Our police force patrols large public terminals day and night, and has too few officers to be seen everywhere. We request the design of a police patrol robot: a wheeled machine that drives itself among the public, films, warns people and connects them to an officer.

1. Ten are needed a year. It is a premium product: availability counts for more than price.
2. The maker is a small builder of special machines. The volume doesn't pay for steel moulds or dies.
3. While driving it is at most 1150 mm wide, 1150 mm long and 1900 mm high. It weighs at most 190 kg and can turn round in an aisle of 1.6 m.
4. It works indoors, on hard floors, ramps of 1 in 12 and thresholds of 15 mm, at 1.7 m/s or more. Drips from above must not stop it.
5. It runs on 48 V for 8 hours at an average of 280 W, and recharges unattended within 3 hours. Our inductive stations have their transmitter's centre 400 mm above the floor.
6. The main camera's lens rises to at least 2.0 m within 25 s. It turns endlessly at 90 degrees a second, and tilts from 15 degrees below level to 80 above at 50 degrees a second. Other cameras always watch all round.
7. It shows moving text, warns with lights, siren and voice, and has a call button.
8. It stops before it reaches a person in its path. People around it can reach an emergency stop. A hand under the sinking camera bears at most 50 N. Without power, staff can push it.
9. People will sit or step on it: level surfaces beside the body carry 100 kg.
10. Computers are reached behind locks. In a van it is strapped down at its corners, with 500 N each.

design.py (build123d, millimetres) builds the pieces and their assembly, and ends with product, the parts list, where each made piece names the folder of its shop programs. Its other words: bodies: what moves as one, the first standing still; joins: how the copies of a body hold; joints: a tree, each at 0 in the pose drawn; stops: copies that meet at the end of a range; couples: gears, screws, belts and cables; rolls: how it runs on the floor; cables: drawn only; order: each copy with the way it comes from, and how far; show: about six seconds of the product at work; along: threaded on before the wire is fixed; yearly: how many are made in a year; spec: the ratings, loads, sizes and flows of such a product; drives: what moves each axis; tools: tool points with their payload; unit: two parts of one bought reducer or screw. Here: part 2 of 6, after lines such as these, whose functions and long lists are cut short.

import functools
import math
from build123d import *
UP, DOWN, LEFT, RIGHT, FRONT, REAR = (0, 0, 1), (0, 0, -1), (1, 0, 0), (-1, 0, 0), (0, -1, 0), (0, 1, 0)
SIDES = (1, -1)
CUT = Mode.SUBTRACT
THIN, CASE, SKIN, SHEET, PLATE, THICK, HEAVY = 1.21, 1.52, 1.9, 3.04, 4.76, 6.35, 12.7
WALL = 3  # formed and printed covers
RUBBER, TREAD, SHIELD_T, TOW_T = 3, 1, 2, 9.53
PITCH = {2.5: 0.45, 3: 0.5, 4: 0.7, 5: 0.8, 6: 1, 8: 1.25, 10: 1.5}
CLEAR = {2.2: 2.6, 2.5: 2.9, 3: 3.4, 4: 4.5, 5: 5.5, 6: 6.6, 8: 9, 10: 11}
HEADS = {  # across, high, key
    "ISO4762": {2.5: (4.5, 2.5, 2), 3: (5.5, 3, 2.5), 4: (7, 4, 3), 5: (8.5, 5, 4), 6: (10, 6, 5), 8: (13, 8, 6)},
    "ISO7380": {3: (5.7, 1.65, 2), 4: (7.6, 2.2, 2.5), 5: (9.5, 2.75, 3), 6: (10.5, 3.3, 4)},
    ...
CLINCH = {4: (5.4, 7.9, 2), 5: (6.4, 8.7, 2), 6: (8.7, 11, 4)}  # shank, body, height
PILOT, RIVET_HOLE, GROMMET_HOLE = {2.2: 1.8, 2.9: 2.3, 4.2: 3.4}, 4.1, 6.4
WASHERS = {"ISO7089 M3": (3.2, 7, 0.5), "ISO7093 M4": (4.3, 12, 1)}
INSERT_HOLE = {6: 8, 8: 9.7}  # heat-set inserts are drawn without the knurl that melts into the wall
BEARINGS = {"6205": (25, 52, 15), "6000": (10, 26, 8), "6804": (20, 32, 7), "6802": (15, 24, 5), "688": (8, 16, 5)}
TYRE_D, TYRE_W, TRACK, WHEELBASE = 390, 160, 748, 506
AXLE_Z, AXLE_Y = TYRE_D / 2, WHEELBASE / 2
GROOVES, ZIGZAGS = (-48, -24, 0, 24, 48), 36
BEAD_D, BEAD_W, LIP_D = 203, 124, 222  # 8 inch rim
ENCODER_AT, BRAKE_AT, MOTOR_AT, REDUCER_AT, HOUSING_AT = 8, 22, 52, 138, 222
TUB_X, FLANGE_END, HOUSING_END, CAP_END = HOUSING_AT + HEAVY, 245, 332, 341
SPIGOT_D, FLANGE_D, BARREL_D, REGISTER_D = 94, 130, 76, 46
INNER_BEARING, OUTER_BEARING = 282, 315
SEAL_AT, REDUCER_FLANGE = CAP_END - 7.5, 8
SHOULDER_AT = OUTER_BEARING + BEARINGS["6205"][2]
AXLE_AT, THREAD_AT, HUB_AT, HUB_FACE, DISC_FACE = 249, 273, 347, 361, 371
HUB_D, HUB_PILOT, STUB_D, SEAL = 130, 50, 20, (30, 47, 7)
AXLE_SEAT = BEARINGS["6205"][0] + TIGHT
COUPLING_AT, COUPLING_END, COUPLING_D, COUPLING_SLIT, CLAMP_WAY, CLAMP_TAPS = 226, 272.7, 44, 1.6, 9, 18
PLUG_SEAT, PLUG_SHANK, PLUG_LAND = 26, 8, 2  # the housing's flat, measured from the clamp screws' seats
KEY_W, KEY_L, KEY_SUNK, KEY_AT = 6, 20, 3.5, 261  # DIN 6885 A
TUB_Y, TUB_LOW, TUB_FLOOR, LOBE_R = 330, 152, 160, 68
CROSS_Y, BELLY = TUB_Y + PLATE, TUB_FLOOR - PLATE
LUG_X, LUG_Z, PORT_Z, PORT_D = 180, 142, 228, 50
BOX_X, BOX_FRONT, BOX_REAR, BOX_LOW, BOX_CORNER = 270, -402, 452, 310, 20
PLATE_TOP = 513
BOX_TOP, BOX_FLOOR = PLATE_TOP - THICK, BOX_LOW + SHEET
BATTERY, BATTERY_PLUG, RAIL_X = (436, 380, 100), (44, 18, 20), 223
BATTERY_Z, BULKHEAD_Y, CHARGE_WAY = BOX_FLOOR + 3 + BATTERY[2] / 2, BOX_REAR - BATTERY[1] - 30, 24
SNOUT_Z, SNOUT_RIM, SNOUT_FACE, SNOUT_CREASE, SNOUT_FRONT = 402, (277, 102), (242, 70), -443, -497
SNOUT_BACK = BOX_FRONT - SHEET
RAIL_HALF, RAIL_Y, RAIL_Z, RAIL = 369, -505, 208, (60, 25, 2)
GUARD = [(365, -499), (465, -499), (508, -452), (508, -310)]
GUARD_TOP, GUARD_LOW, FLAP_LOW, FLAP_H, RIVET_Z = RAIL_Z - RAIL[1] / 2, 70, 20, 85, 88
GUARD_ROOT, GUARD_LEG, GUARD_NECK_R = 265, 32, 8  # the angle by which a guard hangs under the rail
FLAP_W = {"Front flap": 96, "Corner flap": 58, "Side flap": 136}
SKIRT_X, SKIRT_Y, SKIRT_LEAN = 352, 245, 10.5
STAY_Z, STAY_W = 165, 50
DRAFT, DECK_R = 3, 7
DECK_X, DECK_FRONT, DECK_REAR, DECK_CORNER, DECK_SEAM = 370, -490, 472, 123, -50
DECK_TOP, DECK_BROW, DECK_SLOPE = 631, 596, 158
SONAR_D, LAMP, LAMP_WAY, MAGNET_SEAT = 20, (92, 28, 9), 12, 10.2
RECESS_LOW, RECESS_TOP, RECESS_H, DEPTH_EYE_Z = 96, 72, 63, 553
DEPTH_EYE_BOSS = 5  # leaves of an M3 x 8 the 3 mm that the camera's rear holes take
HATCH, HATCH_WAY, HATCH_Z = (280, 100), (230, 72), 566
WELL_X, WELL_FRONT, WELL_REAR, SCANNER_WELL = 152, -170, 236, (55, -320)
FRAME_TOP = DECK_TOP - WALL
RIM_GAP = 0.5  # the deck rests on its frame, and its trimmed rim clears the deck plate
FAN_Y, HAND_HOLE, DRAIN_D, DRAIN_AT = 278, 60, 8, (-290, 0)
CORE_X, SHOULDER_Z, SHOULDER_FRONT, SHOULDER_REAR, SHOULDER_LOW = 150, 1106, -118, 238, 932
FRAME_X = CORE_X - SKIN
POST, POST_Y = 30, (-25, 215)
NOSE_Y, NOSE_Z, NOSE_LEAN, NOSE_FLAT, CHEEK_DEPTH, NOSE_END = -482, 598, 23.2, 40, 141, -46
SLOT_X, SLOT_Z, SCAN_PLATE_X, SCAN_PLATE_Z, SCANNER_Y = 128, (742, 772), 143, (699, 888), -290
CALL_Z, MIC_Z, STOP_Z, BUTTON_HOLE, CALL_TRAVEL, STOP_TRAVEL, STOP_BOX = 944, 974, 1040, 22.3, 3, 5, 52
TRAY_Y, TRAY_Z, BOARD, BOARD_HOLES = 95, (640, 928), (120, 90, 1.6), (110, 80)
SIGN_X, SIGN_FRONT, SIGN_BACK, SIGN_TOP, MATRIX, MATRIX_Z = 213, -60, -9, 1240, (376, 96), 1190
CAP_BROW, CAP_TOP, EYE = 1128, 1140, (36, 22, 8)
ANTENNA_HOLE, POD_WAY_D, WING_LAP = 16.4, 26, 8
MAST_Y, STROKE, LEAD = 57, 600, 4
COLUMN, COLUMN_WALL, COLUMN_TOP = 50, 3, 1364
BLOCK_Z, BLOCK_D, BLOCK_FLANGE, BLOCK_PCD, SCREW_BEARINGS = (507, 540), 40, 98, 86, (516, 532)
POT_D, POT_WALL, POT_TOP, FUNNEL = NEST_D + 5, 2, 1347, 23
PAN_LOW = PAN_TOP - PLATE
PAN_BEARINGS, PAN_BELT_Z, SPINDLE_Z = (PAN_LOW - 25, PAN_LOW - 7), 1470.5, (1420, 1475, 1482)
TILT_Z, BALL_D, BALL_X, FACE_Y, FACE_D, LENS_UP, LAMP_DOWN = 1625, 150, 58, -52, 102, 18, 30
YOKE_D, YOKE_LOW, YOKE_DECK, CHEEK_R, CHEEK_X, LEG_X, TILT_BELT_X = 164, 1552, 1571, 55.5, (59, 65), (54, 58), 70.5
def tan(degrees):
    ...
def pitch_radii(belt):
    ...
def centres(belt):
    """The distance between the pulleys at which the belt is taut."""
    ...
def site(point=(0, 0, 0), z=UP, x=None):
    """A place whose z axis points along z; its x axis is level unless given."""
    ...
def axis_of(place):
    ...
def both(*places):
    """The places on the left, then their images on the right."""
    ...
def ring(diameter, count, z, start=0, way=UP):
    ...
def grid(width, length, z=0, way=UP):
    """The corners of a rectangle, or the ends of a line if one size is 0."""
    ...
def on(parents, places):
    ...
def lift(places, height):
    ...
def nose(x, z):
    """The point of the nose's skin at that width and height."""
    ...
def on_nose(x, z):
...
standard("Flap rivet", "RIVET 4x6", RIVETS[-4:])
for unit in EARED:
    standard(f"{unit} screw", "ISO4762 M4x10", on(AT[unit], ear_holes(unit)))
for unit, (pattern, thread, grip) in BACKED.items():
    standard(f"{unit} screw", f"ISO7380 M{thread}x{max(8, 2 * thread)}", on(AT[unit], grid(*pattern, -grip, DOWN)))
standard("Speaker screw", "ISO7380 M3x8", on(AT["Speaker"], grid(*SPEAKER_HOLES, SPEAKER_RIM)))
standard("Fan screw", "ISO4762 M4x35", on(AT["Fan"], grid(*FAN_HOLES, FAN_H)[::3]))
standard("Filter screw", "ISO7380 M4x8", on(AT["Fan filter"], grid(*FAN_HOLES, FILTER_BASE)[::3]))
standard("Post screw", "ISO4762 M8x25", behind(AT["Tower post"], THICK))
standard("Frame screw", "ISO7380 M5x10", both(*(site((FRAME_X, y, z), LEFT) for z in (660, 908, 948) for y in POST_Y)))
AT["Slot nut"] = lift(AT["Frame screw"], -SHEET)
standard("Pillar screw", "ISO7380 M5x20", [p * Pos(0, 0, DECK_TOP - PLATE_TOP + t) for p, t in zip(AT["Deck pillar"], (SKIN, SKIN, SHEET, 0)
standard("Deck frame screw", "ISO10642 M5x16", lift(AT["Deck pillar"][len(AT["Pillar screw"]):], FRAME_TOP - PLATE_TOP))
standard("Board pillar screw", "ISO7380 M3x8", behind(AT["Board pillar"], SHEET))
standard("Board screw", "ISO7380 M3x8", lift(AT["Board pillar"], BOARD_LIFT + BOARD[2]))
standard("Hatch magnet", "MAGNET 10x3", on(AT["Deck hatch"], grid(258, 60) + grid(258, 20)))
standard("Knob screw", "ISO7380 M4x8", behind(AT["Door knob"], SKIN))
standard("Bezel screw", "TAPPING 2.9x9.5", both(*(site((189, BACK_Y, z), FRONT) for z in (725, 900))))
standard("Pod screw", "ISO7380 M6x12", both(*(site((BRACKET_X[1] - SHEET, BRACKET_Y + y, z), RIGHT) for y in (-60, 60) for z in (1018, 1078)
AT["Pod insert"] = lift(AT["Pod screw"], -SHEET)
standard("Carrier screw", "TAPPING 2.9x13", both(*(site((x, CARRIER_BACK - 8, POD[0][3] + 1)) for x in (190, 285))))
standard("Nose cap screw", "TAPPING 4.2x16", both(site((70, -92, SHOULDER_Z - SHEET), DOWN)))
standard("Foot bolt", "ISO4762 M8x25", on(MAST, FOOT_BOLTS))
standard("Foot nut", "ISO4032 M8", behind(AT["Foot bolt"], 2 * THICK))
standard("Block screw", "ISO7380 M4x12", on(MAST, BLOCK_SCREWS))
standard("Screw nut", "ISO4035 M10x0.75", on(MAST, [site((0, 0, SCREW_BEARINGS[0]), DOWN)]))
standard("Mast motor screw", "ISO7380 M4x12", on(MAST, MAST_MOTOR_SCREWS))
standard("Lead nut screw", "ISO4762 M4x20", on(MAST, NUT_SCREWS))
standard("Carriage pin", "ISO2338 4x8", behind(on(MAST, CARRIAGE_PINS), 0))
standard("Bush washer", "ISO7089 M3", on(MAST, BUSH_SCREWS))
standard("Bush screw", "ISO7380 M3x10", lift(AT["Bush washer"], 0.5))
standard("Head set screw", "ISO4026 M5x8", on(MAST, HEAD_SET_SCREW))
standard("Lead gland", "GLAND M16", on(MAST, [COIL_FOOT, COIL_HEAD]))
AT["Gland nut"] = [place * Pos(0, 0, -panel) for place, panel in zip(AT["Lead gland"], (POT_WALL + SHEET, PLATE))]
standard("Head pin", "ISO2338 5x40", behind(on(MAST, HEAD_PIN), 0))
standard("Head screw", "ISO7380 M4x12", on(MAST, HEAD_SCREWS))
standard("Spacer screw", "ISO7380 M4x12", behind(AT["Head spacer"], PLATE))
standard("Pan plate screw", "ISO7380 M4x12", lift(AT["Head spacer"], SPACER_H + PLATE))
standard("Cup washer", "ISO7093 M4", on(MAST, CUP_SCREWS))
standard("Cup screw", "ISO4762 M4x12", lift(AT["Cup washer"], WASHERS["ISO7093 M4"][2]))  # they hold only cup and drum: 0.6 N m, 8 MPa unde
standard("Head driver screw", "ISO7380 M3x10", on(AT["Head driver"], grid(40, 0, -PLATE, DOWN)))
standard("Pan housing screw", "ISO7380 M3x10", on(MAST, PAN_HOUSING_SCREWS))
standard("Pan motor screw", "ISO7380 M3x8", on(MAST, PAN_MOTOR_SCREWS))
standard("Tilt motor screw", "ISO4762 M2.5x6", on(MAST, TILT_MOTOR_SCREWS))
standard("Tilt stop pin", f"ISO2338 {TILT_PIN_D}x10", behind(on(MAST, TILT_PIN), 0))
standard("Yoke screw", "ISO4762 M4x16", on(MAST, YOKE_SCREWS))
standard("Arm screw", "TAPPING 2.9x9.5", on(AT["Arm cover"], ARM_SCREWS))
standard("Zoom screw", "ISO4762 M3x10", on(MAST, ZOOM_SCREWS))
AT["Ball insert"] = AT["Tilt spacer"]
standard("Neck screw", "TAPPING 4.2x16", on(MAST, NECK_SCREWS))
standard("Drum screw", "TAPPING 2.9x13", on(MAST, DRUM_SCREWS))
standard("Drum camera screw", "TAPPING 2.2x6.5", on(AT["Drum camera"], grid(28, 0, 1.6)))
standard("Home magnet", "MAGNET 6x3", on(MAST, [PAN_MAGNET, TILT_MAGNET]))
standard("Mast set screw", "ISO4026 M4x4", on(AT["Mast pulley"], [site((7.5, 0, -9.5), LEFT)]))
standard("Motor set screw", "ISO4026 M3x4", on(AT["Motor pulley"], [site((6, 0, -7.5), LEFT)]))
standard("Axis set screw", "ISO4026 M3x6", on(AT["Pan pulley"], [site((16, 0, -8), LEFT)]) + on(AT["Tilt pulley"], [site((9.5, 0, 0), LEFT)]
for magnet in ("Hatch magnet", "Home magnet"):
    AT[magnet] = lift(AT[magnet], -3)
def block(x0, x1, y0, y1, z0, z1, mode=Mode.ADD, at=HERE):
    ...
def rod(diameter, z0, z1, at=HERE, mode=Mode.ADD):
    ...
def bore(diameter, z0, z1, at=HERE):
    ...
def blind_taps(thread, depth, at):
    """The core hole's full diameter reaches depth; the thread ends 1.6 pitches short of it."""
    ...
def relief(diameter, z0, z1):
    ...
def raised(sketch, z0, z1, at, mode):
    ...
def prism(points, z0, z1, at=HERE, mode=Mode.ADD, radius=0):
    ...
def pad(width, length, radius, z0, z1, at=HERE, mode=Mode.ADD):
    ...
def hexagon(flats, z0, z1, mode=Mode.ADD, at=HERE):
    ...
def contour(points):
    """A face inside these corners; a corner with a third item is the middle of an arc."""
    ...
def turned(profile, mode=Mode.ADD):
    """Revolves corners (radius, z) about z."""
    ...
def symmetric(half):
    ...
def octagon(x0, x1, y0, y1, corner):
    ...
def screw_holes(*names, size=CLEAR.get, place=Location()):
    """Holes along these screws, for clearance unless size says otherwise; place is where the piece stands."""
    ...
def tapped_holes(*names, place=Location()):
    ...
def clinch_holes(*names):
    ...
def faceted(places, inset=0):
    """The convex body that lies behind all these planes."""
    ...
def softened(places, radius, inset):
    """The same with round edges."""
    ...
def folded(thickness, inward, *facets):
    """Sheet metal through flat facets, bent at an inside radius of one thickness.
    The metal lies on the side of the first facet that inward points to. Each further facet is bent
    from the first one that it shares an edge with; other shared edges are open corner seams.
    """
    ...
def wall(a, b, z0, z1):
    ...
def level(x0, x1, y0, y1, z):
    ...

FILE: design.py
def mirrored(piece):
    with BuildPart() as image:
        add(piece)
        mirror(about=Plane.YZ, mode=Mode.REPLACE)
    return image.part


SIDE_VIEW, FRONT_VIEW = [Plane.YZ.location], [Plane.XZ.location]  # sketches in y, z along +x and in x, z along -y


# ---------------------------------------------------------------- Standard parts

@functools.cache
def make_standard(designation):
    kind, size = designation.split()
    d, length = ([float(v) for v in size.lstrip("M").split("x")] + [0])[:2]
    with BuildPart() as part:
        if kind == "ISO10642":
            wide, high, key = HEADS[kind][d]
            turned([(0, 0), (wide / 2, 0), (d / 2, -high), (d / 2, 0.1 * d - length), (0.4 * d, -length), (0, -length)])
            hexagon(key, -0.6 * high, 0, CUT)
        elif kind in HEADS:
            wide, high, key = HEADS[kind][d]
            point, tip = (0.8 * d, 0.1 * d) if kind == "TAPPING" else (0.1 * d, 0.4 * d)
            turned([(0, 0), (0, -length), (tip, -length), (d / 2, point - length), (d / 2, 0)])
            if kind == "ISO4017":
                hexagon(wide, 0, high)
            else:
                rim, crown = {"ISO4762": (0.9, 0.45), "ISO7380": (0.3, 0.32), "TAPPING": (0.55, 0.33)}[kind]
                turned([(0, 0), (wide / 2, 0), (wide / 2, rim * high), (crown * wide, high), (0, high)])
                hexagon(key, 0.45 * high, high, CUT)
        elif kind == "ISO4026":
            turned([(0, 0), (0, -length), (0.38 * d, -length), (d / 2, 0.12 * d - length), (d / 2, 0)])
            hexagon(d / 2, -d / 2, 0, CUT)
        elif kind == "RIVET":
            turned([(0, 2.4), (2, 1.8, "arc"), (3.5, 0), (d / 2, 0), (d / 2, -length), (3.5, -length), (2, -length - 1.8, "arc"), (0, -length - 2.4)])
        elif designation in WASHERS:
            hole, wide, high = WASHERS[designation]
            rod(wide, 0, high)
            bore(hole, 0, high)
        elif kind == "GLAND":
            turned([(0, -9), (d / 2, -9), (d / 2, 5.5), (10.6, 5.5), (10.6, 19), (7.6, 25), (0, 25)])
            hexagon(19, 0, 3.5)
            bore(8, -9, 25)
        elif kind in ("ISO2338", "MAGNET"):
            rod(d, 0, length)
            chamfer(part.edges().filter_by(GeomType.CIRCLE), 0.3)
        else:
            if kind == "CLINCH":
                rod(CLINCH[d][0], -0.9, 0)
                rod(CLINCH[d][1], 0, CLINCH[d][2])
            else:
                flats, high = {"ISO4032": (13, 6.8), "ISO4035": (16, 5)}[kind]
                hexagon(flats, 0, high)
            bore(d, -20, 20)
    return part.part


def make_insert(thread, length):
    with BuildPart() as part:
        rod(INSERT_HOLE[thread] + 0.06, -length, 0)
        bore(thread, -length, 0)
    return part.part


def make_bearing(number, inner):
    d, outside, width = BEARINGS[number]
    land = d / 2 + 0.16 * (outside - d)
    race = outside / 2 - 0.13 * (outside - d)
    with BuildPart() as part:
        if inner:
            turned([(d / 2, 0), (land, 0), (land, width), (d / 2, width)])
        else:
            turned([(land + 0.3, 0.3), (race, 0.3), (race, 0), (outside / 2, 0), (outside / 2, width), (race, width), (race, width - 0.3), (land + 0.3, width - 0.3)])
    return part.part


def make_sleeve(inside, outside, z0, z1, edge=0.3):
    with BuildPart() as part:
        turned(octagon(inside / 2, outside / 2, z0, z1, edge))
    return part.part


def make_shaft_nut(d, outside, face, width):
    with BuildPart() as part:
        turned([(d / 2, 0), (face / 2, 0), (outside / 2, 1.7), (outside / 2, width), (d / 2, width)])
        block(-2, 2, -2.5, 2.5, 0, width, CUT, ring(outside, 4, 0))
    return part.part


def make_pillar(flats, height, thread, stud=0):
    with BuildPart() as part:
        hexagon(flats, 0, height)
        bore(thread, height - 18 if stud else 0, height)
        if stud:
            rod(thread, -stud, 0)
    return part.part


def make_slot_nut():
    with BuildPart() as part:
        block(-3.9, 3.9, -10, 10, -2.2, -0.5)
        block(-6.5, 6.5, -10, 10, -6.2, -2.2)
        bore(5, -7, 0)
    return part.part


def make_pulley(belt, driven, shaft, hub_d, hub, screw):
    """Teeth centred on z = 0, hub below, set screw along x."""
    pitch, teeth, half, depth = belt[0], belt[2 + driven], belt[4] / 2 + 0.5, belt[6]
    tip = pitch_radii(belt)[driven] - belt[5]
    with BuildPart() as part:
        with BuildSketch():
            Circle(tip)
            with PolarLocations(tip, teeth):
                Polygon((0.3, 0.36 * pitch), (-depth, 0.2 * pitch), (-depth, -0.2 * pitch), (0.3, -0.36 * pitch), align=None, mode=CUT)
        extrude(amount=half, both=True)
        rod(2 * tip + 3.4, half, half + 1, [site(), site(z=DOWN)])
        if hub:
            rod(hub_d, -half - 1 - hub, -half - 1)
        bore(shaft, -20, 20)
        bore(screw, 0, 25, [site((0, 0, -half - 1 - hub / 2 if hub else 0), LEFT)])
    return part.part


def make_belt(belt):
    """Round the driven pulley at the origin and the motor's on +x; its teeth lie in their grooves"""
    small, large = pitch_radii(belt)
    span = centres(belt)
    sine = (large - small) / span
    cosine = math.sqrt(1 - sine ** 2)
    with BuildPart() as part:
        for grow, mode in ((0.3 * belt[0], Mode.ADD), (-belt[5], CUT)):
            a, b = large + grow, small + grow
            loop = [(a * sine, a * cosine), (-a, 0, "arc"), (a * sine, -a * cosine), (span + b * sine, -b * cosine), (span + b, 0, "arc"), (span + b * sine, b * cosine)]
            raised(contour(loop), -belt[4] / 2, belt[4] / 2, HERE, mode)
    return part.part


# ---------------------------------------------------------------- Wheels and their drives

def tread_groove(middle):
    """One zigzag groove, 4 wide, all round the tyre."""
    floor, mouth = TYRE_D / 2 - 6 - abs(middle) / 16, TYRE_D / 2 + 4
    sections = [[Vector(r * math.cos(math.pi * k / ZIGZAGS + 0.02), r * math.sin(math.pi * k / ZIGZAGS + 0.02), TRACK / 2 + middle + side + (-1) ** k * r / 55)
                 for r, side in ((floor, -2), (mouth, -2), (mouth, 2), (floor, 2))] for k in range(2 * ZIGZAGS)]
    return Solid(Shell([Face(Wire.make_polygon([a[i - 1], a[i], b[i], b[i - 1]])) for a, b in zip(sections, sections[1:] + sections[:1]) for i in range(4)]))


def make_tyre():
    r, w, seat, bead = TYRE_D / 2, TYRE_W / 2, BEAD_D / 2 - 2.1, BEAD_W / 2  # air pressure holds the beads; drawn as a stretch onto the rim
    half = [(r - 19, 50), (r - 48, w - 9, "arc"), (seat + 10, bead - 10), (seat, bead - 10), (seat, bead), (LIP_D / 2 + 0.5, bead), (LIP_D / 2 + 2, bead + 9),
            (r - 48, w, "arc"), (r - 17, w - 6), (r - 8, w - 13, "arc"), (r - 4, w - 23)]
    other = [(p[0], -p[1], *p[2:]) for p in reversed(half)]
    with BuildPart() as part:
        turned([(p[0], TRACK / 2 + p[1], *p[2:]) for p in half + [(r, 0, "arc")] + other + [(r - 14, 0, "arc")]])
        add([tread_groove(middle) for middle in GROOVES], mode=CUT, clean=False)
    return part.part


def make_rim():
    seat, lip, inner, outer = BEAD_D / 2, LIP_D / 2, (TRACK - BEAD_W) / 2, (TRACK + BEAD_W) / 2
    with BuildPart() as part:
        turned([(HUB_PILOT / 2, HUB_FACE), (64, HUB_FACE), (seat - 7, HUB_FACE + 30), (seat - 4, inner - 8), (lip, inner - 8), (lip, inner), (seat, inner), (seat, outer),
                (lip, outer), (lip, outer + 8), (seat - 4, outer + 8), (seat - 7, outer - 14), (seat - 11, outer - 17), (seat - 11, DISC_FACE + 30), (63, DISC_FACE),
                (36, DISC_FACE), (34, DISC_FACE + 12), (HUB_PILOT / 2, DISC_FACE + 12)])
        prism([(66, -17), (88, -25), (88, 25), (66, 17)], HUB_FACE - 1, DISC_FACE + 29, ring(0, 8, 0, 22.5), CUT, 9)
        bore(CLEAR[10], -11, 0, WHEEL_BOLTS)
        rod(7, outer + 8, outer + 11, ring(LIP_D - 13, 12, 0))
        rod(8, seat - 33, seat - 9, [site((0, 0, DISC_FACE + 41), LEFT)])  # tyre valve
    return part.part


def make_rim_shield():
    lip = (TRACK - BEAD_W) / 2 - 8
    with BuildPart() as part:
        rod(LIP_D, lip - SHIELD_T, lip)
        bore(HUB_D + 4, lip - SHIELD_T, lip)
    return part.part


def make_hub_cap():
    with BuildPart() as part:
        turned([(0, DISC_FACE + 13), (22, DISC_FACE + 13), (22, DISC_FACE + 2), (HUB_PILOT / 2 + 0.04, DISC_FACE + 2), (HUB_PILOT / 2 + 0.04, DISC_FACE + 12), (29, DISC_FACE + 12), (26, DISC_FACE + 16), (0, DISC_FACE + 16)])
    return part.part


def key_seat(middle):
    return [site((STUB_D / 2 - KEY_SUNK, 0, middle), LEFT, UP)]


# Bearing seats 25 k6 and seal land ground, thread M25 x 1.5 for a KM5 nut
AXLE = [(9, AXLE_AT), (STUB_D / 2 - 0.01, AXLE_AT + 1), (STUB_D / 2 - 0.01, THREAD_AT), (11.5, THREAD_AT), (12.5, THREAD_AT + 1), (12.5, INNER_BEARING - 1),
        (AXLE_SEAT / 2, INNER_BEARING + 1), (AXLE_SEAT / 2, SHOULDER_AT), (SEAL[0] / 2 - 0.6, SHOULDER_AT),
        (SEAL[0] / 2, SHOULDER_AT + 2), (SEAL[0] / 2, HUB_AT - 3), (SEAL[0] / 2 + 3, HUB_AT), (HUB_D / 2 - 1, HUB_AT), (HUB_D / 2, HUB_AT + 1), (HUB_D / 2, HUB_FACE - 1),
        (HUB_D / 2 - 1, HUB_FACE), (HUB_PILOT / 2 - 0.05, HUB_FACE), (HUB_PILOT / 2 - 0.05, DISC_FACE - 1), (HUB_PILOT / 2 - 1, DISC_FACE)]
AXLE_RELIEF = (22.7, INNER_BEARING - 1.5, INNER_BEARING + 1.65)
HUB_WAYS, HUB_WAY_D = lift(CAP_SCREWS, HUB_FACE - CAP_END) + lift(HOUSING_SCREWS, HUB_FACE - FLANGE_END), 9  # a driver reaches the screws through the hub


def make_axle():
    with BuildPart() as part:
        turned([(0, AXLE_AT), *AXLE, (0, DISC_FACE)])
        relief(*AXLE_RELIEF)
        pad(KEY_L, KEY_W, KEY_W / 2, 0, KEY_W, key_seat(KEY_AT), CUT)
        bore(10, -25, 0, WHEEL_BOLTS)
        bore(HUB_WAY_D, HUB_AT - HUB_FACE, 0, HUB_WAYS)
    return part.part


def make_axle_key():
    with BuildPart() as part:
        pad(KEY_L, KEY_W, KEY_W / 2, 0, KEY_W, key_seat(KEY_AT))
    return part.part


KEYWAY_TOP = STUB_D / 2 + 2.8


def make_coupling():
    """A slit sleeve. Two M5 screws of class 12.9 clamp each shaft with about 80 N m, more than the brake's 64; the keys back them up."""
    with BuildPart() as part:
        add(make_sleeve(*COUPLING))
        block(0, KEYWAY_TOP, -KEY_W / 2, KEY_W / 2, COUPLING_AT, COUPLING_END, CUT)
        block(-COUPLING_D, 0, -COUPLING_SLIT / 2, COUPLING_SLIT / 2, COUPLING_AT, COUPLING_END, CUT)
        bore(5 - PITCH[5], -COUPLING_D, 0, CLAMP_SCREWS)
        bore(5, -CLAMP_TAPS, 0, CLAMP_SCREWS)
        bore(CLEAR[5], -CLAMP_SCREWS[0].position.Y, 0, CLAMP_SCREWS)
        bore(CLAMP_WAY, 0, COUPLING_D, CLAMP_SCREWS)
        block(-CLAMP_WAY / 2, CLAMP_WAY / 2, -COUPLING_D, 0, 0, COUPLING_D, CUT, CLAMP_SCREWS)
    return part.part


def make_clamp_plug():
    r, tip = CLAMP_WAY / 2, PLUG_SEAT - PLUG_SHANK
    with BuildPart() as part:
        turned([(0, tip), (r - 0.5, tip), (r + 0.15, tip + 2), (r + 0.15, PLUG_SEAT), (r + 1, PLUG_SEAT), (r + 1, PLUG_SEAT + 2), (0, PLUG_SEAT + 2)])
    return part.part


def plug_flat():
    """The flat on the housing's barrel on which the drill starts and the plugs seat; it runs out to one side."""
    stations, land = [place.position.Z for place in CLAMP_SCREWS[2:]], CLAMP_WAY / 2 + PLUG_LAND
    with BuildSketch() as flat:
        with Locations((CLAMP_SCREWS[2].position.X + land, -sum(stations) / 2)):
            RectangleRounded(BARREL_D / 2, max(stations) - min(stations) + 2 * land, land, align=(Align.MAX, Align.CENTER))
    return flat.sketch


# Turned outlines, radius and station; the bearings' bore is 52 H7
SEAT_R = BEARINGS["6205"][1] / 2
HOUSING_OUTSIDE = [(SPIGOT_D / 2 - 1.2, HOUSING_AT), (SPIGOT_D / 2 - 0.2, HOUSING_AT + 1), (SPIGOT_D / 2 - 0.2, TUB_X), (FLANGE_D / 2, TUB_X), (FLANGE_D / 2, FLANGE_END - 1),
                   (FLANGE_D / 2 - 1, FLANGE_END), (BARREL_D / 2 + 6, FLANGE_END), (BARREL_D / 2, FLANGE_END + 6), (BARREL_D / 2, HOUSING_END)]
HOUSING_INSIDE = [(SEAT_R + 1, HOUSING_END), (SEAT_R, HOUSING_END - 1), (SEAT_R, INNER_BEARING), (REGISTER_D / 2, INNER_BEARING), (REGISTER_D / 2, HOUSING_AT + 0.5), (REGISTER_D / 2 + 0.5, HOUSING_AT)]
HOUSING_TAPS = (16.5, 14.5)
CAP_OUTSIDE = [(SEAT_R - 0.55, SHOULDER_AT), (SEAT_R - 0.05, SHOULDER_AT + 0.5), (SEAT_R - 0.05, HOUSING_END), (BARREL_D / 2, HOUSING_END), (BARREL_D / 2, CAP_END - 1), (BARREL_D / 2 - 1, CAP_END)]
CAP_INSIDE = [(SEAL[1] / 2 + 0.4, CAP_END), (SEAL[1] / 2, CAP_END - 1), (SEAL[1] / 2, SEAL_AT), (20, SEAL_AT), (20, SHOULDER_AT)]


def make_bearing_housing():
    with BuildPart() as part:
        turned(HOUSING_OUTSIDE + HOUSING_INSIDE)
        bore(CLEAR[8], -11, 0, HOUSING_SCREWS)
        blind_taps(6, HOUSING_TAPS[0], lift(REDUCER_SCREWS, -REDUCER_FLANGE))
        blind_taps(4, HOUSING_TAPS[1], lift(CAP_SCREWS, HOUSING_END - CAP_END))
        raised(plug_flat(), 0, BARREL_D, [PLUG_FLAT], CUT)
        bore(CLAMP_WAY, 0, BARREL_D, CLAMP_SCREWS[2:])  # a driver reaches the coupling
    return part.part


def make_bearing_cap():
    with BuildPart() as part:
        turned(CAP_OUTSIDE + CAP_INSIDE)
        bore(CLEAR[4], -10, 0, CAP_SCREWS)
    return part.part


def make_shaft_seal():
    z = SEAL_AT
    with BuildPart() as part:
        turned([(SEAL[0] / 2, z + 1), (17.5, z + 1), (17.5, z + 5), (21, z + 5), (21, z), (SEAL[1] / 2 + 0.12, z), (SEAL[1] / 2 + 0.12, z + SEAL[2]), (SEAL[0] / 2, z + SEAL[2]), (16, z + 4), (SEAL[0] / 2, z + 2)])
    return part.part


# Sleeves: bore, outside, from, to, chamfer
INNER_SPACER = (25.2, 32, INNER_BEARING + BEARINGS["6205"][2], OUTER_BEARING, 0.3)
OUTER_SPACER = (45, 51.9, *INNER_SPACER[2:])
PAN_SPACER = (20.1, 23.6, PAN_LOW, PAN_BELT_Z - 11.5, 0.2)
TILT_SPACER = (8.1, 11.4, 0, CHEEK_X[1] - BEARINGS["688"][2] - BALL_X, 0.1)
CABLE_SPACER = (15.1, 17.6, *TILT_SPACER[2:])
SPINDLE_SPACER = (*PAN_SPACER[:2], PAN_BEARINGS[0] + BEARINGS["6804"][2], PAN_BEARINGS[1], 0.2)
SCREW_SPACER = (10.1, 14, SCREW_BEARINGS[0] + BEARINGS["6000"][2], SCREW_BEARINGS[1], 0.2)
COUPLING = (STUB_D, COUPLING_D, COUPLING_AT, COUPLING_END, 0.6)


def make_inner_spacer():
    return make_sleeve(*INNER_SPACER)


def make_outer_spacer():
    return make_sleeve(*OUTER_SPACER)


def make_wheel_motor():
    """60 mm servo flange: spigot 50, bolt circle 70, shaft 14."""
    with BuildPart() as part:
        prism(octagon(-30, 30, -30, 30, 18), MOTOR_AT, REDUCER_AT - 8)
        pad(60, 60, 4, REDUCER_AT - 8, REDUCER_AT)
        rod(49.96, REDUCER_AT, REDUCER_AT + 3)
        block(30, 42, -11, 11, MOTOR_AT + 4, MOTOR_AT + 34)
        bore(33, MOTOR_AT + 10, REDUCER_AT - 14)
        bore(14.1, MOTOR_AT, REDUCER_AT + 3)
        bore(CLEAR[5], -8, 0, MOTOR_SCREWS)
    return part.part


def make_wheel_rotor():
    with BuildPart() as part:
        rod(10, ENCODER_AT + 4, MOTOR_AT + 1)
        rod(14, MOTOR_AT + 1, REDUCER_AT + 30)
        rod(32, MOTOR_AT + 10.2, REDUCER_AT - 14.2)
        rod(46, MOTOR_AT - 9, MOTOR_AT - 5)
    return part.part


def make_wheel_brake():
    with BuildPart() as part:
        rod(58, BRAKE_AT, MOTOR_AT)
        bore(48, MOTOR_AT - 9.2, MOTOR_AT - 4.8)
        bore(12, BRAKE_AT, MOTOR_AT)
    return part.part


def make_wheel_encoder():
    with BuildPart() as part:
        rod(44, ENCODER_AT, BRAKE_AT)
        block(18, 30, -7, 7, ENCODER_AT + 2, BRAKE_AT - 2)
        bore(10.4, ENCODER_AT + 3, BRAKE_AT)
    return part.part


def make_reducer():
    with BuildPart() as part:
        rod(92, HOUSING_AT - REDUCER_FLANGE, HOUSING_AT)
        block(-33, 33, -50, 50, 0, HOUSING_AT, Mode.INTERSECT)
        pad(60, 60, 4, REDUCER_AT, REDUCER_AT + 26)
        rod(62, REDUCER_AT + 26, HOUSING_AT - REDUCER_FLANGE)
        rod(REGISTER_D - 0.04, HOUSING_AT, HOUSING_AT + 3)
        bore(50, REDUCER_AT, REDUCER_AT + 4)
        bore(26.1, REDUCER_AT, HOUSING_AT + 3)
        bore(38, REDUCER_AT, REDUCER_AT + 22)
        bore(8, 0, 30, HUB_SCREW)
        bore(52, REDUCER_AT + 34, HOUSING_AT - 14)
        bore(CLEAR[6], -8, 0, REDUCER_SCREWS)
        bore(5, -20, 0, MOTOR_SCREWS)
    return part.part


def make_reducer_sun():
    """Its slit hub clamps the motor's shaft."""
    with BuildPart() as part:
        rod(36, REDUCER_AT + 7, REDUCER_AT + 21)
        rod(26, REDUCER_AT + 21, REDUCER_AT + 33)
        block(0, 20, -0.6, 0.6, REDUCER_AT, REDUCER_AT + 26, CUT)
        bore(4, -22, 0, HUB_SCREW)
        bore(CLEAR[4], -5, 0, HUB_SCREW)
        bore(7.5, 0, 15, HUB_SCREW)
        rod(12, REDUCER_AT + 33, REDUCER_AT + 50)
        bore(14, REDUCER_AT, REDUCER_AT + 31)
    return part.part


def make_reducer_carrier():
    with BuildPart() as part:
        rod(51, REDUCER_AT + 34.2, HOUSING_AT - 14.2)
        rod(26, HOUSING_AT - 15, COUPLING_AT)
        rod(STUB_D - 0.02, COUPLING_AT, AXLE_AT - 1)
        pad(KEY_L, KEY_W, KEY_W / 2, 0, KEY_W, key_seat(COUPLING_AT + 11))
        bore(12.4, REDUCER_AT, REDUCER_AT + 51)
    return part.part


# ---------------------------------------------------------------- Chassis

def make_side_plate():
    axles = [site((0, y, AXLE_Z), LEFT) for y in (-AXLE_Y, AXLE_Y)]
    with BuildPart() as part:
        block(0, HEAVY, -TUB_Y, TUB_Y, TUB_LOW, BOX_LOW)
        rod(2 * LOBE_R, 0, HEAVY, axles)
        bore(SPIGOT_D, 0, HEAVY, axles)
        tapped_holes("Housing screw", "Stay screw", place=AT["Side plate"][0])
    return part.part


def make_cross_plate(end):
    with BuildPart() as part:
        outline = symmetric([(LUG_X - 52, TUB_LOW), (LUG_X - 12, 110), (LUG_X + 12, 110), (TUB_X, TUB_LOW), (TUB_X, BOX_LOW)])
        prism(outline, -end * TUB_Y, -end * CROSS_Y, FRONT_VIEW)
        bore(PORT_D, -CROSS_Y, CROSS_Y, [site((0, 0, PORT_Z), FRONT)])
        screw_holes("Tow bolt", "Tow plate screw", "Siren screw")
        clinch_holes("Lashing nut", "Bumper nut")
        bore(GROMMET_HOLE, 0, PLATE, AT["Grommet"])  # lead of the contact edge
    return part.part


def make_front_cross_plate():
    return make_cross_plate(-1)


def make_rear_cross_plate():
    return make_cross_plate(1)


def make_tub_floor():
    with BuildPart() as part:
        block(HEAVY - TUB_X, TUB_X - HEAVY, -TUB_Y, TUB_Y, BELLY, TUB_FLOOR)
        pad(356, 352, 10, BELLY, TUB_FLOOR, mode=CUT)  # the drive tray closes it from below
        clinch_holes("Drive tray nut")
    return part.part


def make_chassis_box():
    end = BOX_REAR - BOX_CORNER - 2.5
    floor = [(x, y, BOX_LOW) for x, y in symmetric([(BOX_X, BOX_FRONT), (BOX_X, end + 0.5), (BOX_X - BOX_CORNER - 2, BOX_REAR - SHEET)])]
    with BuildPart() as part:
        folded(SHEET, UP, floor, *(wall((s * BOX_X, BOX_FRONT), (s * BOX_X, end), BOX_LOW, BOX_TOP) for s in SIDES),
               *(level(s * BOX_X, s * (BOX_X - 38), BOX_FRONT, end, BOX_TOP) for s in SIDES))
        pad(372, 382, 10, BOX_LOW, BOX_FLOOR, mode=CUT)
        clinch_holes("Deck plate nut", "Power tray nut")
    return part.part


def make_front_wall():
    x = SNOUT_RIM[0] - WALL
    root, tip = x + SHEET * tan(DRAFT), x - 34 * tan(DRAFT)
    with BuildPart() as part:
        folded(SHEET, FRONT, wall((-root, BOX_FRONT), (root, BOX_FRONT), BOX_LOW, BOX_TOP),
               *(wall((s * root, BOX_FRONT), (s * tip, SNOUT_BACK - 34), SNOUT_Z - 80, SNOUT_Z + 80) for s in SIDES))
        block(-212, 212, SNOUT_BACK, BOX_FRONT, BOX_LOW, 472, CUT)
        clinch_holes("Snout nut", "Power door nut")
    return part.part


def make_power_door():
    """Carries the charge receiver; behind it lie the fuses, and the power tray slides out"""
    with BuildPart() as part:
        pad(490, 180, 6, -SHEET, 0, AT["Charge receiver"])
        screw_holes("Power door screw", "Charge receiver screw")
        bore(CHARGE_WAY, -SHEET, 0, AT["Charge receiver"])
    return part.part


def make_rear_wall():
    x = BOX_X - BOX_CORNER
    with BuildPart() as part:
        folded(SHEET, FRONT, wall((-x, BOX_REAR), (x, BOX_REAR), BOX_FLOOR, BOX_TOP),
               *(wall((s * x, BOX_REAR), (s * BOX_X, BOX_REAR - BOX_CORNER), BOX_FLOOR + 4, BOX_TOP) for s in SIDES))
        block(-RAIL_X + 2, RAIL_X - 2, BOX_REAR - 5, BOX_REAR, BOX_LOW, BOX_FLOOR + BATTERY[2] + 7, CUT)
        clinch_holes("Battery door nut")
    return part.part


BATTERY_RAIL = (30, 3, 370)


def make_battery_rail():
    leg, thick, length = BATTERY_RAIL
    with BuildPart() as part:
        prism([(0, 0), (leg, 0), (leg, thick), (thick, thick), (thick, leg), (0, leg)], -length / 2, length / 2, FRONT_VIEW)
    return part.part

def make_battery_stop():
    """Carries the socket that the battery slides into, and holds the battery's front end down"""
    back, top = BULKHEAD_Y - SHEET, BATTERY_Z + BATTERY[2] / 2 + 0.5 + SHEET
    with BuildPart() as part:
        folded(SHEET, REAR, wall((-RAIL_X, back), (RAIL_X, back), BOX_FLOOR, top), level(-RAIL_X, RAIL_X, back, back + 60, top))
        pad(50, 24, 6, -SHEET, 0, AT["Battery socket"], CUT)
        screw_holes("Battery socket screw")
    return part.part


def make_battery_door():
    with BuildPart() as part:
        prism(symmetric([(BOX_X - BOX_CORNER - 1, BOX_LOW), (BOX_X - BOX_CORNER - 1, 428)]), -BOX_REAR, -BOX_REAR - SHEET, FRONT_VIEW, radius=3)
        screw_holes("Battery door screw", "Battery screw")
    return part.part


def make_lashing_plate():
    with BuildPart() as part:
        prism([(0, -34), (36, 6), (26, 27), (0, 21), (-26, 27), (-36, 6)], 0, SHEET, radius=9)
        bore(CLEAR[6], -SHEET, 0, LASHING_SCREWS)
    return part.part


def make_tow_plate():
    """Nut plate for a hitch or two eye bolts; it closes the rear cross plate's port from inside"""
    with BuildPart() as part:
        prism(symmetric([(92, -22), (92, 22), (35, 68)]), 0, TOW_T, radius=5)
        tapped_holes("Tow bolt", "Tow plate screw", place=AT["Tow plate"][0])
    return part.part


def snout_body(inset):
    (x, z), (face_x, face_z) = SNOUT_RIM, SNOUT_FACE
    lean, depth = (SNOUT_BACK - SNOUT_CREASE) * tan(DRAFT), SNOUT_CREASE - SNOUT_FRONT
    planes = [site((0, SNOUT_FRONT, 0), FRONT), site((0, SNOUT_BACK + 30, 0), REAR)]
    for s in SIDES:
        planes += [site((s * x, SNOUT_BACK, 0), (s, -tan(DRAFT), 0)), site((0, SNOUT_BACK, SNOUT_Z + s * z), (0, -tan(DRAFT), s)),
                   site((s * face_x, SNOUT_FRONT, 0), (s * depth, face_x + lean - x, 0)), site((0, SNOUT_FRONT, SNOUT_Z + s * face_z), (0, face_z + lean - z, s * depth))]
    return softened(planes, DECK_R, inset)


def make_front_housing():
    """Plastic, so that the dock's field reaches the charge receiver behind it."""
    with BuildPart() as part:
        add(snout_body(0))
        add(snout_body(WALL), mode=CUT)
        split(bisect_by=Plane.XZ.offset(-SNOUT_BACK))
        screw_holes("Snout screw")
    return part.part


def make_bumper_rail():
    depth, high, thick = RAIL
    with BuildPart() as part:
        Box(2 * RAIL_HALF, depth, high)
        Box(2 * RAIL_HALF, depth - 2 * thick, high - 2 * thick, mode=CUT)
    return part.part


ARM_LENGTH = -RAIL_Y - RAIL[0] / 2 - CROSS_Y - THICK


def make_bumper_arm():
    half, thick = RAIL[1] / 2, RAIL[2]
    with BuildPart() as part:
        block(-half, half, -ARM_LENGTH, 0, -half, half)
        block(thick - half, half - thick, -ARM_LENGTH, 0, thick - half, half - thick, CUT)
    return part.part


def make_rail_plug():
    depth, high, thick = RAIL
    with BuildPart() as part:
        pad(depth, high, 2, 0, 4)
        pad(depth - 2 * thick + 0.08, high - 2 * thick + 0.08, 1, -14, 0)
        pad(depth - 8, high - 8, 1, -14, 0, mode=CUT)
    return part.part


def make_bumper_foot():
    with BuildPart() as part:
        pad(76, 104, 6, 0, THICK)
        screw_holes("Bumper screw", place=AT["Bumper foot"][0])
        bore(8, 0, THICK, [Pos(0, RAIL_Z - AT["Bumper foot"][0].position.Z)])  # vents the arm for welding
    return part.part


def make_contact_edge():
    with BuildPart() as part:
        raised(contour([(0, -12), (0, 20), (-8, 20), (-24, 4, "arc"), (-8, -12)]), -RAIL_HALF, RAIL_HALF, SIDE_VIEW, Mode.ADD)
    return part.part


def make_left_guard():
    """Wall and flange run on under the rail as an angle, which is welded to it along both sides."""
    inner, front = GUARD[0]
    plan = [(GUARD_ROOT, front), *GUARD[1:]]
    wide, high = inner - GUARD_ROOT, GUARD_TOP - GUARD_LEG - GUARD_LOW
    with BuildPart() as part:
        folded(PLATE, REAR, *(wall(a, b, GUARD_LOW, GUARD_TOP) for a, b in zip(plan, plan[1:])), level(GUARD_ROOT, GUARD[1][0] - 6, front, front + GUARD_LEG, GUARD_TOP))
        pad(2 * wide, 2 * high, GUARD_NECK_R, -PLATE, 0, [site((GUARD_ROOT, front, GUARD_LOW), FRONT)], CUT)
        bore(RIVET_HOLE, -9, 0, AT["Guard rivet"])
        pad(50, 6, 3, -6, 1, on([on_guard(0) * Pos(-24, 0), on_guard(0) * Pos(24, 0), on_guard(2)], [Pos(0, 45) * Rot(0, 0, 90)]), CUT)
    return part.part


def make_right_guard():
    return mirrored(make_left_guard())


def make_flap(name):
    with BuildPart() as part:
        pad(FLAP_W[name], FLAP_H, 2, 0, RUBBER, [Pos(0, FLAP_LOW + FLAP_H / 2 - RIVET_Z)])
        bore(RIVET_HOLE, -RUBBER, 0, flap_holes(name))
    return part.part


def make_front_flap():
    return make_flap("Front flap")


def make_corner_flap():
    return make_flap("Corner flap")


def make_side_flap():
    return make_flap("Side flap")


def make_skirt():
    foot = SKIRT_X + (BOX_TOP - GUARD_LOW) * tan(SKIRT_LEAN)
    arch = [(300, 388), (SKIRT_Y - 6, 388), (106, 296, "arc"), (48, 140), (48, 80), (70, 10), (70, -40), (300, -40)]
    with BuildPart() as part:
        folded(SHEET, RIGHT, [(SKIRT_X, -SKIRT_Y, BOX_TOP), (SKIRT_X, SKIRT_Y, BOX_TOP), (foot, SKIRT_Y, GUARD_LOW), (foot, -SKIRT_Y, GUARD_LOW)],
               level(SKIRT_X - 38, SKIRT_X, -SKIRT_Y, SKIRT_Y, BOX_TOP))
        raised(contour(arch), -5, 5, [SKIRT_FOOT, SKIRT_FOOT * Rot(0, 180, 0)], CUT)
        pad(40, 6, 3, -4, 1, [SKIRT_FOOT * Pos(0, 42) * Rot(0, 0, 90)], CUT)
        bore(RIVET_HOLE, -7, 0, AT["Flap rivet"])
        screw_holes("Skirt screw")
    return part.part


def make_skirt_stay():
    """Braces the skirt's foot between the tyres"""
    half, top, low = STAY_W / 2, STAY_Z + SHEET, STAY_Z - 34
    reach, toe = (SKIRT_X + (BOX_TOP - z) * tan(SKIRT_LEAN) - SHEET / math.cos(math.radians(SKIRT_LEAN)) for z in (top, low))
    with BuildPart() as part:
        folded(SHEET, DOWN, level(TUB_X + SHEET, reach, -half, half, top), wall((TUB_X + SHEET, -half), (TUB_X + SHEET, half), top, STAY_Z + 34),
               [(reach, -half, top), (reach, half, top), (toe, half, low), (toe, -half, low)])
        screw_holes("Stay screw")
        clinch_holes("Skirt foot nut")
    return part.part


def make_drive_tray():
    with BuildPart() as part:
        pad(404, 384, 12, BELLY - THICK, BELLY)
        screw_holes("Drive tray screw")
        tapped_holes(*screws_of(DRIVE_UNITS))
    return part.part


def make_power_tray():
    with BuildPart() as part:
        pad(410, 190, 12, BOX_FLOOR, BOX_FLOOR + THICK, [Pos(0, -297)])
        screw_holes("Power tray screw")
        tapped_holes(*screws_of(POWER_UNITS))
    return part.part


# ---------------------------------------------------------------- Deck

def make_deck_plate():
    """It closes the deck from below, so that the fans' air goes up through the tower"""
    with BuildPart() as part:
        prism(octagon(1 - DECK_X, DECK_X - 1, DECK_FRONT + 1, DECK_REAR - 1, DECK_CORNER - 0.5), BOX_TOP, PLATE_TOP, radius=DECK_R - 1)
        pad(2 * RECESS_LOW - 4, 34, 4, BOX_TOP, PLATE_TOP, [Pos(0, DECK_FRONT)], CUT)
        bore(HAND_HOLE, 0, THICK, AT["Blanking grommet"])  # a key reaches the corner lamps' screws
        for width, length, y in ((380, 110, -335), (180, 160, -140), (104, 150, MAST_Y + 22), (300, 100, 325)):  # ways for cables, air and the mast's drive
            pad(width, length, 12, BOX_TOP, PLATE_TOP, [Pos(0, y)], CUT)
        for length, apart in ((54, 13), (36, 39)):  # grilles
            pad(length, 7, 3.5, -THICK, 0, on(AT["Speaker"] + AT["Fan"], grid(0, apart)), CUT)
        screw_holes("Deck plate screw", "Post screw", "Foot bolt")
        tapped_holes("Skirt screw", "Speaker screw", "Fan screw", "Filter screw", *screws_of(DECK_UNITS))
        bore(DRAIN_D + 0.5, BOX_TOP, PLATE_TOP, [Pos(*DRAIN_AT)])
        bore(5, -THICK, 0, AT["Deck pillar"])
    return part.part


def make_deck_frame():
    """A horseshoe on the pillars, under the whole level skin: it carries a person who sits or steps there"""
    side, rear, well = DECK_X - 15, DECK_REAR - 15, WELL_REAR + 2
    with BuildPart() as part:
        prism(symmetric([(170, well), (205, well - 35), (205, -170), (92, -235), (92, -275), (222, -275), (side, -142), (side, rear - 115), (side - 115, rear)]), FRAME_TOP - THICK, FRAME_TOP, radius=6)
        screw_holes("Pillar screw", "Deck frame screw")
        with Locations(*AT["Deck frame screw"]):
            CounterSinkHole(CLEAR[5] / 2, HEADS["ISO10642"][5][0] / 2, THICK, 90)
    return part.part


@functools.cache
def deck_body(inset):
    walls = [on_deck(0, DECK_FRONT, FRONT), on_deck(0, DECK_REAR, REAR), *both(on_deck(DECK_X, 0, LEFT), on_deck(*FRONT_CORNER), on_deck(*REAR_CORNER))]
    tops = [site((0, 0, DECK_TOP)), deck_slope(0, DECK_FRONT, FRONT), *both(deck_slope(*FRONT_CORNER))]
    return softened([*walls, *tops, site((0, 0, PLATE_TOP - 30), DOWN)], DECK_R, inset)


DECK_WELL = symmetric([SCANNER_WELL, (SCANNER_WELL[0], WELL_FRONT), (WELL_X, WELL_FRONT), (WELL_X, WELL_REAR)])
ROUTED_R = 5


def recess(grow=0, below=0):
    """The outline of the depth camera's recess, seen from the front."""
    flare = (RECESS_LOW - RECESS_TOP) / RECESS_H
    return symmetric([(RECESS_LOW + grow + below * flare, PLATE_TOP - below), (RECESS_TOP + grow * (1 - flare), PLATE_TOP + RECESS_H + grow)])


def make_deck_half(end):
    with BuildPart() as part:
        add(deck_body(0))
        add(deck_body(WALL), mode=CUT)
        block(-400, 400, DECK_SEAM + end * 0.5, end * 600, PLATE_TOP + RIM_GAP, 700, Mode.INTERSECT)
        prism(DECK_WELL, DECK_TOP - 10, DECK_TOP + 1, mode=CUT, radius=ROUTED_R)
        if end < 0:
            prism(recess(below=12), -DECK_FRONT - 12, -DECK_FRONT + 1, FRONT_VIEW, CUT, ROUTED_R)
        else:
            pad(*HATCH_WAY, ROUTED_R, -12, 1, [site((0, DECK_REAR, HATCH_Z), REAR)], CUT)
            bore(MAGNET_SEAT, -1, 4, AT["Hatch magnet"])
        bore(SONAR_D, -5, 1, AT["Sonar"])
        bore(LAMP_WAY, -5, 1, AT["Corner lamp"])
        screw_holes("Corner lamp screw", "Pillar screw")
    return part.part


def make_front_deck():
    return make_deck_half(-1)


def make_rear_deck():
    return make_deck_half(1)


def make_camera_bezel():
    """Fills the deck's notch, is glued behind its wall, and carries the depth camera."""
    face, floor, back = on_deck(0, DECK_FRONT, FRONT), -DECK_FRONT - 17, -AT["Depth camera"][0].position.Y
    with BuildPart() as lap:
        prism(recess(10), floor - WALL, -DECK_FRONT, FRONT_VIEW)
        split(bisect_by=Plane(face).offset(-WALL - 0.1), keep=Keep.BOTTOM)
    with BuildPart() as part:
        prism(recess(-0.4, 12), floor - WALL, -DECK_FRONT, FRONT_VIEW, radius=ROUTED_R)
        split(bisect_by=Plane(face), keep=Keep.BOTTOM)
        add(lap.part)
        block(-52, 52, -floor, -back + WALL, PLATE_TOP, DEPTH_EYE_Z + 13)
        block(-46, 46, -floor + WALL, -back, PLATE_TOP, DEPTH_EYE_Z + 40, CUT)
        split(bisect_by=Plane.XY.offset(PLATE_TOP + RIM_GAP))
        loft([Plane.XZ.offset(-DECK_FRONT) * contour(recess(-2, 20)), Plane.XZ.offset(floor) * contour(symmetric([(RECESS_TOP, PLATE_TOP - 20), (RECESS_TOP - 8, PLATE_TOP + RECESS_H - 7)]))], ruled=True, mode=CUT)
        pad(80, 13, 6.5, 20, 35, AT["Depth camera"], CUT)
        pad(18, 11, 2, -WALL, 0, AT["Depth camera"], CUT)  # passes a USB-C plug, 12.35 x 6.5
        rod(10, -DEPTH_EYE_BOSS, 0, AT["Depth camera screw"])
        screw_holes("Depth camera screw")
    return part.part


def make_deck_hatch():
    with BuildPart() as part:
        pad(*HATCH, 4, 0, THIN)
    return part.part


def make_pad(name):
    with BuildPart() as part:
        prism(PADS[name][1], 0, TREAD, radius=1.5)
    return part.part


def make_inner_pad():
    return make_pad("Inner pad")


def make_outer_pad():
    return make_pad("Outer pad")


def make_short_pad():
    return make_pad("Short pad")


def make_side_pad():
    return make_pad("Side pad")


def make_rear_pad():
    return make_pad("Rear pad")


# ---------------------------------------------------------------- Tower

POST_SLOT = [(15, -14), (15, -4.1), (12.8, -4.1), (12.8, -8.2), (9.8, -8.2), (6, -4.4), (6, 4.4), (9.8, 8.2), (12.8, 8.2), (12.8, 4.1), (15, 4.1), (15, 14)]  # 30 x 30, slot 8
POST_SECTION = [(x * c - y * s, x * s + y * c) for c, s in ((1, 0), (0, 1), (-1, 0), (0, -1)) for x, y in POST_SLOT]
POST_LENGTH, POST_CORE, POST_THREAD = SHOULDER_Z - SHEET - PLATE_TOP - 3.5, 6.8, 24


def make_tower_post():
    with BuildPart() as part:
        prism(POST_SECTION, 0, POST_LENGTH)
        bore(POST_CORE, 0, POST_LENGTH)
        bore(8, 0, POST_THREAD)
    return part.part


def make_shoulder():
    with BuildPart() as part:
        folded(SHEET, DOWN, level(-FRAME_X, FRAME_X, SHOULDER_FRONT, SHOULDER_REAR, SHOULDER_Z),
               *(wall((s * FRAME_X, SHOULDER_FRONT), (s * FRAME_X, SHOULDER_REAR), SHOULDER_LOW, SHOULDER_Z) for s in SIDES))
        block(-COLUMN / 2 - 0.2, COLUMN / 2 + 0.2, -COLUMN / 2 - 0.2, COLUMN / 2 + 0.2, SHOULDER_Z - 5, SHOULDER_Z, CUT, MAST)  # steadies the column
        for width, length, x, y in ((34, 70, 74, MAST_Y), (34, 70, -74, MAST_Y), (60, 48, 0, 140), (30, 16, 0, -52)):  # cable ways
            pad(width, length, 8, SHOULDER_Z - 5, SHOULDER_Z, [Pos(x, y)], CUT)
        bore(POD_WAY_D, -8, 1, both(POD_WAY))
        bore(16.3, -POT_WALL - SHEET, 0, AT["Lead gland"][:1])
        bore(DRAIN_D + 2, -SHEET, 0, on(MAST, [POT_DRAIN]))
        screw_holes("Frame screw", "Sign screw")
        bore(4.8, -4, 1, AT["Nose cap screw"])
        clinch_holes("Nose nut", "Cover nut", "Wing nut")
    return part.part


def make_electronics_tray():
    with BuildPart() as part:
        pad(POST_Y[1] - POST_Y[0] + POST, TRAY_Z[1] - TRAY_Z[0], 6, 0, SHEET, [site((0, TRAY_Y, sum(TRAY_Z) / 2), LEFT)])
        screw_holes("Frame screw", "Computer screw", "Router screw", "Service stop screw", place=AT["Electronics tray"][0])
        screw_holes("Board pillar screw", place=AT["Electronics tray"][1])
        pad(190, 20, 10, 0, SHEET, [site((0, TRAY_Y, 802), LEFT)], CUT)  # cable way
    return part.part


def make_body_controller():
    with BuildPart() as part:
        block(-BOARD[0] / 2, BOARD[0] / 2, -BOARD[1] / 2, BOARD[1] / 2, 0, BOARD[2])
        bore(3.2, 0, BOARD[2], BOARD_SUPPORTS)
    return part.part


def make_scanner_shelf():
    with BuildPart() as part:
        folded(SHEET, UP, [(x, y, DECK_TOP) for x, y in symmetric([(70, -324), (FRAME_X, -292), (FRAME_X, -180)])],
               *(wall((s * FRAME_X, -292), (s * FRAME_X, -180), DECK_TOP, 682) for s in SIDES))
        screw_holes("Pillar screw", "Laser scanner screw", "Amplifier screw")
        clinch_holes("Nose nut")
    return part.part


def scanner_slot():
    """The slot runs through the nose's three front facets, and is cut square to each."""
    ridge = (nose(0, 1) - nose(0, 0)).normalized()
    low, high = SLOT_Z
    for s in SIDES:
        cheek = Plane(on_nose(s * SLOT_X, low))
        sideways = ridge.cross(cheek.z_dir) * s * 6
        corners = [nose(s * NOSE_FLAT, low) - sideways, nose(s * NOSE_FLAT, low) + sideways, nose(s * SLOT_X, low), nose(s * (SLOT_X + 4), high),
                   nose(s * NOSE_FLAT, high) + sideways, nose(s * NOSE_FLAT, high) - sideways]
        prism([tuple(cheek.to_local_coords(p))[:2] for p in corners], -4, 4, [cheek.location], CUT)
    block(-NOSE_FLAT, NOSE_FLAT, 0, (nose(0, high) - nose(0, low)).length, -4, 4, CUT, [on_nose(0, low)])


def make_nose():
    foot, heel = NOSE_Z + 0.5, DECK_TOP + 1
    facets = [[nose(-NOSE_FLAT, foot), nose(NOSE_FLAT, foot), nose(NOSE_FLAT, SHOULDER_Z), nose(-NOSE_FLAT, SHOULDER_Z)]]
    for s in SIDES:
        x = s * CORE_X
        facets += [[nose(s * NOSE_FLAT, foot), nose(x, heel), nose(x, SHOULDER_Z), nose(s * NOSE_FLAT, SHOULDER_Z)],
                   [nose(x, heel), (x, -195, heel), (x, NOSE_END, SHOULDER_LOW), (x, NOSE_END, SHOULDER_Z), nose(x, SHOULDER_Z)]]
    with BuildPart() as part:
        folded(SKIN, REAR, *facets)
        scanner_slot()
        bore(BUTTON_HOLE, -3, 1, AT["Call button"] + AT["Stop button"][1:])
        bore(4, -3, 1, AT["Microphone"])
        screw_holes("Nose screw")
        clinch_holes("Scanner plate nut")
    return part.part


def make_scanner_plate():
    front = axis_of(on_nose(0, NOSE_Z))
    creases, ends = [], []
    for s in SIDES:
        cheek = axis_of(on_nose(s * SLOT_X, NOSE_Z))
        creases.append([nose(s * NOSE_FLAT, z) + (front + cheek) * THIN / (1 + front.dot(cheek)) for z in SCAN_PLATE_Z])
        ends.append([nose(s * SCAN_PLATE_X, z) + cheek * THIN for z in SCAN_PLATE_Z])
    with BuildPart() as part:
        folded(THIN, REAR, creases[0] + creases[1][::-1], *(crease + end[::-1] for crease, end in zip(creases, ends)))
        scanner_slot()
        screw_holes("Scanner plate screw")
    return part.part


def make_slot_liner():
    """Roof, floor and back of the scanner's slot; its rims are glued inside the nose."""
    (low, high), skin = SLOT_Z, [on_nose(0, NOSE_Z), *both(on_nose(SLOT_X, NOSE_Z))]
    back = SCANNER_Y + 20
    with BuildPart() as behind_rims:
        add(faceted(skin, SKIN + WALL + 0.4))
        block(-200, 200, -500, 0, low - 4, high + 4, CUT)
    with BuildPart() as part:
        add(faceted(skin, SKIN + 0.1))
        block(-SLOT_X - 9, SLOT_X + 9, -500, back, low - 4, high + 16, Mode.INTERSECT)
        add(behind_rims.part, mode=CUT)
        block(-SLOT_X - 6, SLOT_X + 6, -500, back - WALL, low - 1, high + 1, CUT)
        pad(160, 102, 51, low - 5, high + 5, [Pos(0, SCANNER_Y + 29) * Rot(0, 0, 90)], CUT)
    return part.part


def make_nose_cap():
    brow = nose(0, CAP_BROW)
    planes = [on_nose(0, CAP_BROW), *both(on_nose(SLOT_X, CAP_BROW), site((CORE_X - 0.5, 0, 0), LEFT)), site((0, SIGN_FRONT - 0.5, 0), REAR),
              site(brow, (0, CAP_BROW - CAP_TOP, SIGN_FRONT - brow.Y))]
    with BuildPart() as part:
        add(faceted(planes))
        add(faceted(planes, WALL), mode=CUT)
        split(bisect_by=Plane.XY.offset(SHOULDER_Z))
        rod(12, -SHEET - 31, -SHEET, AT["Nose cap screw"])
        bore(PILOT[4.2], -20, 0, AT["Nose cap screw"])
    return part.part
